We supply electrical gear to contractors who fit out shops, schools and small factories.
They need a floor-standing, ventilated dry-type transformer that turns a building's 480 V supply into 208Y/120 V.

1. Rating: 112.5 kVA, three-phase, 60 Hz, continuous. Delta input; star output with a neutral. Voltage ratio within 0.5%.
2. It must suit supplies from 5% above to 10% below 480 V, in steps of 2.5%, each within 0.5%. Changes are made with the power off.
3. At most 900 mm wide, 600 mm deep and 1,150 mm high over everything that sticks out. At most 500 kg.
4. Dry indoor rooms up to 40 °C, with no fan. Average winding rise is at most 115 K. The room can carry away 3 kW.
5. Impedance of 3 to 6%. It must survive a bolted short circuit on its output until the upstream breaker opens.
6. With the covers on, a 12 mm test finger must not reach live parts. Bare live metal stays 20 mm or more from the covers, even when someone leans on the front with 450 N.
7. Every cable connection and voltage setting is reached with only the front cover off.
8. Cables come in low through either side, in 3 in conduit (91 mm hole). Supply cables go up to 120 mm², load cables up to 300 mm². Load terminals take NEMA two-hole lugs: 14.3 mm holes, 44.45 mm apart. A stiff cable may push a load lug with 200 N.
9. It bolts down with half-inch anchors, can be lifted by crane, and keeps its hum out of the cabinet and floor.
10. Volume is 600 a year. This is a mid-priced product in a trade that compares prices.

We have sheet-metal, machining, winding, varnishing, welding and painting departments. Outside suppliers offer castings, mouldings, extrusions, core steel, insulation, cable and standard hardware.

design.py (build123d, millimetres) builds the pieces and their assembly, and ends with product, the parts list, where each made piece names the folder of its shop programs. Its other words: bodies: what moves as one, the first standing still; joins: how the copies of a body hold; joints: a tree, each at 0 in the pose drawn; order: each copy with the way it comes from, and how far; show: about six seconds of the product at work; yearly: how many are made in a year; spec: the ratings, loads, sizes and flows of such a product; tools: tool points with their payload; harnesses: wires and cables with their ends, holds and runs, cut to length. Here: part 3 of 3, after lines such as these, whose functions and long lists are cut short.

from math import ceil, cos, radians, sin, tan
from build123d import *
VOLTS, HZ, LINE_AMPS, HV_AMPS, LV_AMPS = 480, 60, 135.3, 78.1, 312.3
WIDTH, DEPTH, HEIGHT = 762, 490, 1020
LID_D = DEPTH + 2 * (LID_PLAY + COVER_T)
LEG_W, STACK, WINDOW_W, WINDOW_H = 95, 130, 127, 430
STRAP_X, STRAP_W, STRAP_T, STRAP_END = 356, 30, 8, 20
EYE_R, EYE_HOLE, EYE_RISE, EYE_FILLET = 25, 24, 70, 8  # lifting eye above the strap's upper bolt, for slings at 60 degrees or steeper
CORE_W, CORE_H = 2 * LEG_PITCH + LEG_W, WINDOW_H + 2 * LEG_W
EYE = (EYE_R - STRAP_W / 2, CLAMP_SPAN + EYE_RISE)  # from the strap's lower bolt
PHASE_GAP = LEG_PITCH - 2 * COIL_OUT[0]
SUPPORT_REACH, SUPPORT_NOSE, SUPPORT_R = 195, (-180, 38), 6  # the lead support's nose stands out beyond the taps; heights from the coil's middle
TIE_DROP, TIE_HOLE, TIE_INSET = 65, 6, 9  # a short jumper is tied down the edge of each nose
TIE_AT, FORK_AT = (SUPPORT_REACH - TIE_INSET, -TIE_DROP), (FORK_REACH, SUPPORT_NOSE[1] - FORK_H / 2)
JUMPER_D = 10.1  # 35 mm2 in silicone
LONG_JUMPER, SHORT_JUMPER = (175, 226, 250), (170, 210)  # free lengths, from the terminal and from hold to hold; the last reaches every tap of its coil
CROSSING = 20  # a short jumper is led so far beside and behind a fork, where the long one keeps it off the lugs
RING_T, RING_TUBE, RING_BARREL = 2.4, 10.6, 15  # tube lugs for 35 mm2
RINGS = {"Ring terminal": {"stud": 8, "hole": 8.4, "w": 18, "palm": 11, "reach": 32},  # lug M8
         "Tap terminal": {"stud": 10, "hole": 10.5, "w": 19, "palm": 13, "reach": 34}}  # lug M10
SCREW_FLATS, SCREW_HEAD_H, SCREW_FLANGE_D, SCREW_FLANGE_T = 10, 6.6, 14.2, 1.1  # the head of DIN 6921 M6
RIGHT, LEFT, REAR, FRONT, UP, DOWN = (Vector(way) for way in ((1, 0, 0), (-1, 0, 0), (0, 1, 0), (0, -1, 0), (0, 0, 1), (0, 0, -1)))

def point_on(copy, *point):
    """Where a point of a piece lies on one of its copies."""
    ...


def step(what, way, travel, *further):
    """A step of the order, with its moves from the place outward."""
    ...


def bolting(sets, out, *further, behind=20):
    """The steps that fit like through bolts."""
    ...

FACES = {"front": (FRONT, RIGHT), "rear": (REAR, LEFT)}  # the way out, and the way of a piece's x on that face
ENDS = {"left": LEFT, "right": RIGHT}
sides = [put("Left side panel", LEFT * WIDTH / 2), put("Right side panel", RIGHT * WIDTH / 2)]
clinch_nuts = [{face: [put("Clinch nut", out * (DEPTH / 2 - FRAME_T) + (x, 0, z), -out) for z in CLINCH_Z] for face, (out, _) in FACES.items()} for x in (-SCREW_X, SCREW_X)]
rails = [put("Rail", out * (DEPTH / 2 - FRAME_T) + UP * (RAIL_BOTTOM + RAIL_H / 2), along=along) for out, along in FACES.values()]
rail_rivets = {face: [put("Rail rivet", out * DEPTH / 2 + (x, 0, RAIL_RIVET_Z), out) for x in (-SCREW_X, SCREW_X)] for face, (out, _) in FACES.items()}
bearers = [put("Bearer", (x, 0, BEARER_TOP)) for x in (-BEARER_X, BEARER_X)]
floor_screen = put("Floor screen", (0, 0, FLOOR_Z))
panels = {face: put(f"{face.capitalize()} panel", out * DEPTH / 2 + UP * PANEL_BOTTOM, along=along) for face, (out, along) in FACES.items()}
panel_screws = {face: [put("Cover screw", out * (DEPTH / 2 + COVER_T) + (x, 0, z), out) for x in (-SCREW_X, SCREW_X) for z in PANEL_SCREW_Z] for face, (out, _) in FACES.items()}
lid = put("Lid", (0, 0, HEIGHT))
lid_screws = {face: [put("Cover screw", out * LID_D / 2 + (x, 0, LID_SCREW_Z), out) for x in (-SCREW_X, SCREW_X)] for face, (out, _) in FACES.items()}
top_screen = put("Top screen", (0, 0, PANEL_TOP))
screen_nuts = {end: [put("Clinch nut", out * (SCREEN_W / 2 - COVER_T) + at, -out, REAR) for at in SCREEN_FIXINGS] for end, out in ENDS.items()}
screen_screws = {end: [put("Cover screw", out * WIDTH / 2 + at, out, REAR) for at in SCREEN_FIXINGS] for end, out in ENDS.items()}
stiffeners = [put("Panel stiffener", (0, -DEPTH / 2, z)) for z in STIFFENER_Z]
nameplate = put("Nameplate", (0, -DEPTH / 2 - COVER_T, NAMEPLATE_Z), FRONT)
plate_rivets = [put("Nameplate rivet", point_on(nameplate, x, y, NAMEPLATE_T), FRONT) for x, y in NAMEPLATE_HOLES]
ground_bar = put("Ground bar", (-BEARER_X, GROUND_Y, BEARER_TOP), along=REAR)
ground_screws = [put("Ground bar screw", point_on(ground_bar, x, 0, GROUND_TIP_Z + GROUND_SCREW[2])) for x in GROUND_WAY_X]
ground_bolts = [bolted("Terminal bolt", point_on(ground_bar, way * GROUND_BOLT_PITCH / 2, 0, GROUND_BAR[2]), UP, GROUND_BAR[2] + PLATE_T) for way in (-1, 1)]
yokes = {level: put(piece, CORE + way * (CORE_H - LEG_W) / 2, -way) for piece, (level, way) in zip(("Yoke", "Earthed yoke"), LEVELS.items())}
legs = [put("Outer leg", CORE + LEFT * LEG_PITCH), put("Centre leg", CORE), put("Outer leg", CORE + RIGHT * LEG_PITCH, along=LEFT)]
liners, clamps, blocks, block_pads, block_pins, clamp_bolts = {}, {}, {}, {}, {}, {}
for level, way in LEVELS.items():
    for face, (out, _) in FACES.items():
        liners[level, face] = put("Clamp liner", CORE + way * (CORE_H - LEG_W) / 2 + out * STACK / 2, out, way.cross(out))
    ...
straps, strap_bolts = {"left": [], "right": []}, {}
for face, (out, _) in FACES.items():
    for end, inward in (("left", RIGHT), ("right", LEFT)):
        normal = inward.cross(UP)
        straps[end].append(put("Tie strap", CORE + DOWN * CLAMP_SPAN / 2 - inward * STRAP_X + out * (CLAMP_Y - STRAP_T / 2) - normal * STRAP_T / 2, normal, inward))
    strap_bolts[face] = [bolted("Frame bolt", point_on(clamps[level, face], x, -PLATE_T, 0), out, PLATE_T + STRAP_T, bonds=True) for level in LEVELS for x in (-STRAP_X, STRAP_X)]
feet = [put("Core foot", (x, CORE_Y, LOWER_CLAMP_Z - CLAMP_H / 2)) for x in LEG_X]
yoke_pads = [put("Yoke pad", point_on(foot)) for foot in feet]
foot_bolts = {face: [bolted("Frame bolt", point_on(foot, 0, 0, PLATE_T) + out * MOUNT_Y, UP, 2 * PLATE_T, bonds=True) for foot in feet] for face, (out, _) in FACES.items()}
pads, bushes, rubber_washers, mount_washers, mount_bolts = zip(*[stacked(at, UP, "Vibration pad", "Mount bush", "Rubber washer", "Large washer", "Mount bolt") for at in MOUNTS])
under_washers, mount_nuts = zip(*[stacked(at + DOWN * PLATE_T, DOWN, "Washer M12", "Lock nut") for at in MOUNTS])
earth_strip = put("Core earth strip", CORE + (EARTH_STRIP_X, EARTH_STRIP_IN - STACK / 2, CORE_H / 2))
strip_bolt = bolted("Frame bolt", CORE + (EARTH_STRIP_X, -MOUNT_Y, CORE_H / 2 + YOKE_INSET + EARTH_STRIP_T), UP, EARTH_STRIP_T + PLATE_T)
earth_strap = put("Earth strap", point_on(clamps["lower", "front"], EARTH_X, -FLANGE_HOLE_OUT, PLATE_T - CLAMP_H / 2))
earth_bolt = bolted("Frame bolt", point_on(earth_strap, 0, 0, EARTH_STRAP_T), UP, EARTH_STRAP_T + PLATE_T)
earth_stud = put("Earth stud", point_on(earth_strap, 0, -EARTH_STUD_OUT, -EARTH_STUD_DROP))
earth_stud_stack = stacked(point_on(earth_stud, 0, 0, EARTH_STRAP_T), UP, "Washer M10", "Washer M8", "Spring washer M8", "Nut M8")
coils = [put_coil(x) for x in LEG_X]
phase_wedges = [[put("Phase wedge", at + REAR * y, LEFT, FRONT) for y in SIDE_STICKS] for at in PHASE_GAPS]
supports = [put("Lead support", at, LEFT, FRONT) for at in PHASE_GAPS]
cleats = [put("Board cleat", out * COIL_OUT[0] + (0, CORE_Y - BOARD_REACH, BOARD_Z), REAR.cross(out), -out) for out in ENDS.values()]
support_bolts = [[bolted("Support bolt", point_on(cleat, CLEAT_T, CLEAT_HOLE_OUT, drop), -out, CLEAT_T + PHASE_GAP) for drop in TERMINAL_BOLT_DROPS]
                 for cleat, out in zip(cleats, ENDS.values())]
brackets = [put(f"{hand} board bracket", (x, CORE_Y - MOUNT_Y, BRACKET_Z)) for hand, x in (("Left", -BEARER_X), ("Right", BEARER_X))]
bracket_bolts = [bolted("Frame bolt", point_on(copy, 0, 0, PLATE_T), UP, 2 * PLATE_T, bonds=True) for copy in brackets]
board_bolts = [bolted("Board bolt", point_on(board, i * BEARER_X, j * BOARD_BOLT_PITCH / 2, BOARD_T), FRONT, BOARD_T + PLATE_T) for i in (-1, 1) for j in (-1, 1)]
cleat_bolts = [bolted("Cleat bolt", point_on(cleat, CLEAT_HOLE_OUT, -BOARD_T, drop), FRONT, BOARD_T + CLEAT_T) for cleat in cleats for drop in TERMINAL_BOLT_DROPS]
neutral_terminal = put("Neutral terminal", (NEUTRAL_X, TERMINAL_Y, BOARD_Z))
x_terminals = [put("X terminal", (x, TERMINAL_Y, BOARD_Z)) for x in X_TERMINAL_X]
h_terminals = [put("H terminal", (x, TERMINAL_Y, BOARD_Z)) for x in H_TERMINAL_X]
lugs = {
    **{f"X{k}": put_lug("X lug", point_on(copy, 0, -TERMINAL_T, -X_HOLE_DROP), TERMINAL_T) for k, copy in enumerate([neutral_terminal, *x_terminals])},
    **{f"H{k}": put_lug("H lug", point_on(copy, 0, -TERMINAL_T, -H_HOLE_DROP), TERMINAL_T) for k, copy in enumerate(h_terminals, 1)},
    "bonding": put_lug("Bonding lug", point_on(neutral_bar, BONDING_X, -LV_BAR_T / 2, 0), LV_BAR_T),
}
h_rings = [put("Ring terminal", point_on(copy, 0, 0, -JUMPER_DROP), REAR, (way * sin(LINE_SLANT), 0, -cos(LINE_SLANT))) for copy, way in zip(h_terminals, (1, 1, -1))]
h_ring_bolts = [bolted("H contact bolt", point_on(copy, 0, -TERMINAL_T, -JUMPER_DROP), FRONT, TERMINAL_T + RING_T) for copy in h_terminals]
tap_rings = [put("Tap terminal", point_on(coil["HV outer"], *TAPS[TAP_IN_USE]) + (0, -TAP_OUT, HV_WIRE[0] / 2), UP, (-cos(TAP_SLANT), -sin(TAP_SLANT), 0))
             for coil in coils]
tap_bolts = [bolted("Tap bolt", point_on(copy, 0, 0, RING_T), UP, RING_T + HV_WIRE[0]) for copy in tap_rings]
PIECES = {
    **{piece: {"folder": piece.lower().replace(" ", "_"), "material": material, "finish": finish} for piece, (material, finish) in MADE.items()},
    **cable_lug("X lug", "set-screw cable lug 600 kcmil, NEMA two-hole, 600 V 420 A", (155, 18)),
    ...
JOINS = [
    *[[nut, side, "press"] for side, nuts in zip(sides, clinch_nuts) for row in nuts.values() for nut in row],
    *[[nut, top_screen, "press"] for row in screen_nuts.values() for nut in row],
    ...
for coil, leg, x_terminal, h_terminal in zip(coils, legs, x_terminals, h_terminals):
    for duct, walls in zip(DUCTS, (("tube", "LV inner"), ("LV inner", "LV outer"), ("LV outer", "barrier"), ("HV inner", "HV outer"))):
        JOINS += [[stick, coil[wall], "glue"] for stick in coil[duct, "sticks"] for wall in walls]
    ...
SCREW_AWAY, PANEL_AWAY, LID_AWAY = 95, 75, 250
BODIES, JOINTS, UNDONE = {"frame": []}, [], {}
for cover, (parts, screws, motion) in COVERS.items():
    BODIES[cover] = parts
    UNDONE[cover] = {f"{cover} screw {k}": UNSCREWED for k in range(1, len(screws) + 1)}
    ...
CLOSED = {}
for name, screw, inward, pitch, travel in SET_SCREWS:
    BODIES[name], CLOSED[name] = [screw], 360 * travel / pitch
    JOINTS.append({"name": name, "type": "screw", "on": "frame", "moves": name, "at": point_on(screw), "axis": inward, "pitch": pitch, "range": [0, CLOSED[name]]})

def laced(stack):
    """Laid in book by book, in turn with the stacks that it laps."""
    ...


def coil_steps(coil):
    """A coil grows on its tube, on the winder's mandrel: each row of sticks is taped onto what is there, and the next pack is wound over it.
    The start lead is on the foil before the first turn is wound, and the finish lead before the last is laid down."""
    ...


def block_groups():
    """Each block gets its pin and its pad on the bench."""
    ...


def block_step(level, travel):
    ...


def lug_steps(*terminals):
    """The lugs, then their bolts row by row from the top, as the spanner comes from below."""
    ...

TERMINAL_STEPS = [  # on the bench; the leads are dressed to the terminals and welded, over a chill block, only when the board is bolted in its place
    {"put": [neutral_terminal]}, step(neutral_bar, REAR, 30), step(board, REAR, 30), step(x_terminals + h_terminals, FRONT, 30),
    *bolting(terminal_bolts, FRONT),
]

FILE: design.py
CORE_AND_COIL_STEPS = [
    {"put": [clamps["lower", "rear"]]},  # the core is stacked lying on its back, and stood up once it is clamped
    step(liners["lower", "rear"], FRONT, 30),
    *map(laced, (yokes["lower"], *legs)),
    step(liners["lower", "front"], FRONT, 30), step(clamps["lower", "front"], FRONT, 80),
    *bolting(clamp_bolts["lower"], FRONT, behind=60),
    step(yoke_pads, DOWN, 40), step(feet, DOWN, 40),
    *bolting(foot_bolts["front"], UP, FRONT * 60, behind=35), *bolting(foot_bolts["rear"], UP, REAR * 60, behind=35),
    block_step("lower", CORE_H),
    *[step(f"@coil {k}", UP, CORE_H) for k in (1, 2, 3)],
    step([wedge for coil in coils for wedge in coil["wedges"]], UP, CORE_H),
    step([wedge for row in phase_wedges for wedge in row], UP, CORE_H), *[step(f"@{end} support", UP, CORE_H) for end in ENDS],
    laced(yokes["upper"]),
    block_step("upper", 2 * LEG_W),
    *[step(part, UP, 2 * LEG_W) for part in (liners["upper", "front"], liners["upper", "rear"], "@upper front clamp", clamps["upper", "rear"])],
    step(earth_strip, UP, LEG_W),
    *[step(straps[end], out, 80) for end, out in ENDS.items()],
    *bolting(strap_bolts["front"], FRONT), *bolting(strap_bolts["rear"], REAR),  # under the press
    *bolting(clamp_bolts["upper"], FRONT, behind=60), *bolting([strip_bolt], UP, behind=35),
    step("@terminals", FRONT, 80), *bolting(board_bolts, FRONT, DOWN * 140, FRONT * 100), *bolting(cleat_bolts, FRONT, behind=14),
    step(h_rings, REAR, 5, DOWN * 110, FRONT * 100), *bolting(h_ring_bolts, FRONT, behind=25),
    step(tap_rings, UP, 8), *bolting(tap_bolts, UP),  # the jumpers, short ones first, go in before the lugs, as the X0 lug shuts the mouth of a fork
    *lug_steps("X0", "X1", "X2", "X3"),
    *lug_steps("H1", "H2", "H3"), *lug_steps("bonding"),
    step(earth_strap, FRONT, 100), *bolting([earth_bolt], UP, RIGHT * 50, FRONT * 60, behind=35),  # on the crane, as it hangs lower than the core's feet
]
ORDER = [
    *[{"group": f"coil {k}", "steps": coil_steps(coil)} for k, coil in enumerate(coils, 1)],
    *block_groups(),
    *[{"group": f"{end} support", "steps": [{"put": [support]}, step(cleat, -out, 30), *bolting(bolts, -out)]}
      for (end, out), support, cleat, bolts in zip(ENDS.items(), supports, cleats, support_bolts)],
    {"group": "upper front clamp", "steps": [{"put": [clamps["upper", "front"]]}, step(brackets, DOWN, 30), *bolting(bracket_bolts, UP)]},
    {"group": "terminals", "steps": TERMINAL_STEPS},
    {"group": "core and coils", "steps": CORE_AND_COIL_STEPS},
    *[{"group": f"{hand} side", "steps": [{"put": [side]}, *[step(nuts[face], -out, 20) for face, (out, _) in FACES.items()]]}
      for hand, side, nuts in zip(("left", "right"), sides, clinch_nuts)],
    {"group": "front cover", "steps": [{"put": [panels["front"]]}, step(stiffeners, REAR, 60), step(nameplate, FRONT, 30), step(plate_rivets, FRONT, 30)]},
    {"group": "screen", "steps": [{"put": [top_screen]}, *[step(screen_nuts[end], -out, 20, DOWN * 40) for end, out in ENDS.items()]]},
    {"put": [floor_screen]},
    step(earth_stud, UP, 30), step(bearers, UP, 60),
    step(rails[0], FRONT, 60), step(rails[1], REAR, 60),
    step("@left side", LEFT, 60), step("@right side", RIGHT, 60),
    *[step(rail_rivets[face], out, 30) for face, (out, _) in FACES.items()],
    step(pads, UP, 60),
    step("@core and coils", UP, HEIGHT),
    *[step(row[k:k + 2], UP, lift, FRONT * 70 if k == 0 else REAR * 60) for k in (0, 2) for row, lift in ((bushes, 8), (rubber_washers, 3), (mount_washers, 3), (mount_bolts, 52))],
    step(under_washers, DOWN, 40), step(mount_nuts, DOWN, 40),
    *[step(part, UP, 60, FRONT * 100) for part in earth_stud_stack],
    step([ground_bar, *ground_screws], UP, 20, RIGHT * 30, FRONT * 200), *bolting(ground_bolts, UP, FRONT * 200, behind=50),
    step("@screen", UP, LID_AWAY), *[step(screen_screws[end], out, 30) for end, out in ENDS.items()],
    step("@front cover", FRONT, 80), step(panels["rear"], REAR, 80),
    *[step(panel_screws[face], out, 30) for face, (out, _) in FACES.items()],
    step(lid, UP, 60),
    *[step(lid_screws[face], out, 30) for face, (out, _) in FACES.items()],
]


# Supply: 480 V, 135.3 A, three phases from an outside breaker, the unit's only protection, to the H lugs. Load: 208Y/120 V, 312.3 A from the X lugs.
# Each jumper carries a winding's 78.1 A: tap of coil 1 to H3, of coil 2 to H1, of coil 3 to H2.
# Both windings have one hand, and their starts go to H and X: X1 to X0 is in phase with H1 to H3, so the output lags by 30 degrees (Dyn1).
# The jumpers run behind the terminals. The long one lies in the lead supports' forks; the others are tied to them with ETFE ties, which bear 170 C.
# The core is earthed once: by earth strip, upper front clamp, tie straps, lower front clamp, earth strap and the welded frame to the ground bar.
# The feet and the rear tie straps bond the rear clamps.
# The serrated screws bite through the powder coat and earth each cover to the frame.
# The installer brings supply and earth through the knockout in one side and the load through the other, leads each cable along below the coils
# and straight up to its lug, and earths the neutral by a cable from the bonding lug to the ground bar.

def ring_end(ring, on):
    lug = RINGS[ring.rpartition("-")[0]]
    mouth = point_on(ring, lug["reach"], 0, RING_TUBE / 2)
    return {"on": on, "drawn": ring, "by": f"ring M{lug['stud']}", "at": mouth, "out": point_on(ring, 1, 0, 0) - point_on(ring), "mm2": 35, "amps": 138}


def tie_on(support):
    return {"tie": support, "at": point_on(support, SUPPORT_REACH + JUMPER_D / 2, -TIE_DROP, PHASE_GAP / 2), "along": DOWN}


def fork_of(support):
    return {"by": support, "at": point_on(support, *FORK_AT, PHASE_GAP / 2), "along": LEFT}


def jumper(coil, terminal, fixings, lengths, *way):
    holds = {f"hold {k}": fixing for k, fixing in enumerate(fixings, 1)}
    length, *onward = [item for leg in zip(lengths, [*holds, "tap"]) for item in leg]
    return {"name": f"Jumper coil {coil} to H{terminal}", "after": tap_bolts[coil - 1][-1], "holds": holds,
            "ends": {"tap": ring_end(tap_rings[coil - 1], coils[coil - 1]["HV outer"]), "line": ring_end(h_rings[terminal - 1], h_terminals[terminal - 1])},
            "runs": [["line", length, *way, *onward]],
            "wires": [[f"H{terminal}", "tap.1", "line.1", "35 mm2 silicone black 600 V", HV_AMPS]]}


HARNESSES = [
    jumper(1, 3, [fork_of(support) for support in reversed(supports)], LONG_JUMPER),
    *[jumper(k + 1, k, [tie_on(support)], SHORT_JUMPER, fork_of(support)["at"] + (LEFT + REAR) * CROSSING) for k, support in enumerate(supports, 1)],
]

product = {
    "name": "Three-phase dry-type transformer, 112.5 kVA",
    "yearly": 600,
    "pieces": PIECES,
    "bodies": BODIES,
    "joins": JOINS,
    "joints": JOINTS,
    "order": ORDER,
    "harnesses": HARNESSES,
    "show": [
        {"move": {**UNDONE["front panel"], **UNDONE["rear panel"], **UNDONE["lid"]}, "seconds": 1},
        {"move": {"front panel.slide": PANEL_AWAY, "rear panel": PANEL_AWAY, "lid": LID_AWAY}, "seconds": 1},
        {"move": {"front panel.turn": 90}, "seconds": 1.5},
        {"move": CLOSED, "seconds": 2.5},
    ],
    "spec": {
        "size": [WIDTH + 2 * SCREW_HEAD_H, LID_D + 2 * SCREW_HEAD_H, HEIGHT],
        "grams": 430000,
        "volts": VOLTS, "amps": LINE_AMPS, "hz": HZ, "bil_kv": 10, "cooling": "AN",
        "ip": 20,  # by floor screen and top screen
        "ka": 6.9, "watts_lost": 2300,  # estimates: what 4.5% of impedance lets through from an unlimited supply; the core loses 350 W, and the hot windings and leads 1950 W
        "loads": [  # estimates: a quarter of the weight on a lifting eye, a 500 kcmil cable hung on the outer lug and forced into the middle one, a short circuit's thrust along a coil
            {"on": straps["left"][0], "newtons": 1100, "way": UP, "at": point_on(straps["left"][0], EYE[0], EYE[1] + EYE_HOLE / 2, STRAP_T / 2)},
            {"on": lugs["X1"]["body"], "newtons": 200, "way": DOWN},
            {"on": lugs["X2"]["body"], "newtons": 200, "way": REAR},
            {"on": coils[1]["HV outer"], "newtons": 3200, "way": DOWN},
        ],
        "swap": {"pull": UP, "grip": straps["left"][0], "release": "lid", "live": False, "tools": True},  # by all four eyes, once covers, top screen, cables, earth strap and mounts are undone
        "mates": [*[[terminal, "NEMA pad 2"] for terminal in (neutral_terminal, *x_terminals)], [lugs["X1"]["body"], "NEMA lug 2"],
                  [lugs["H1"]["body"], "lug M8"], [h_rings[0], "lug M8"], [tap_rings[0], "lug M10"], [earth_stud, "stud M8"]],
    },
}
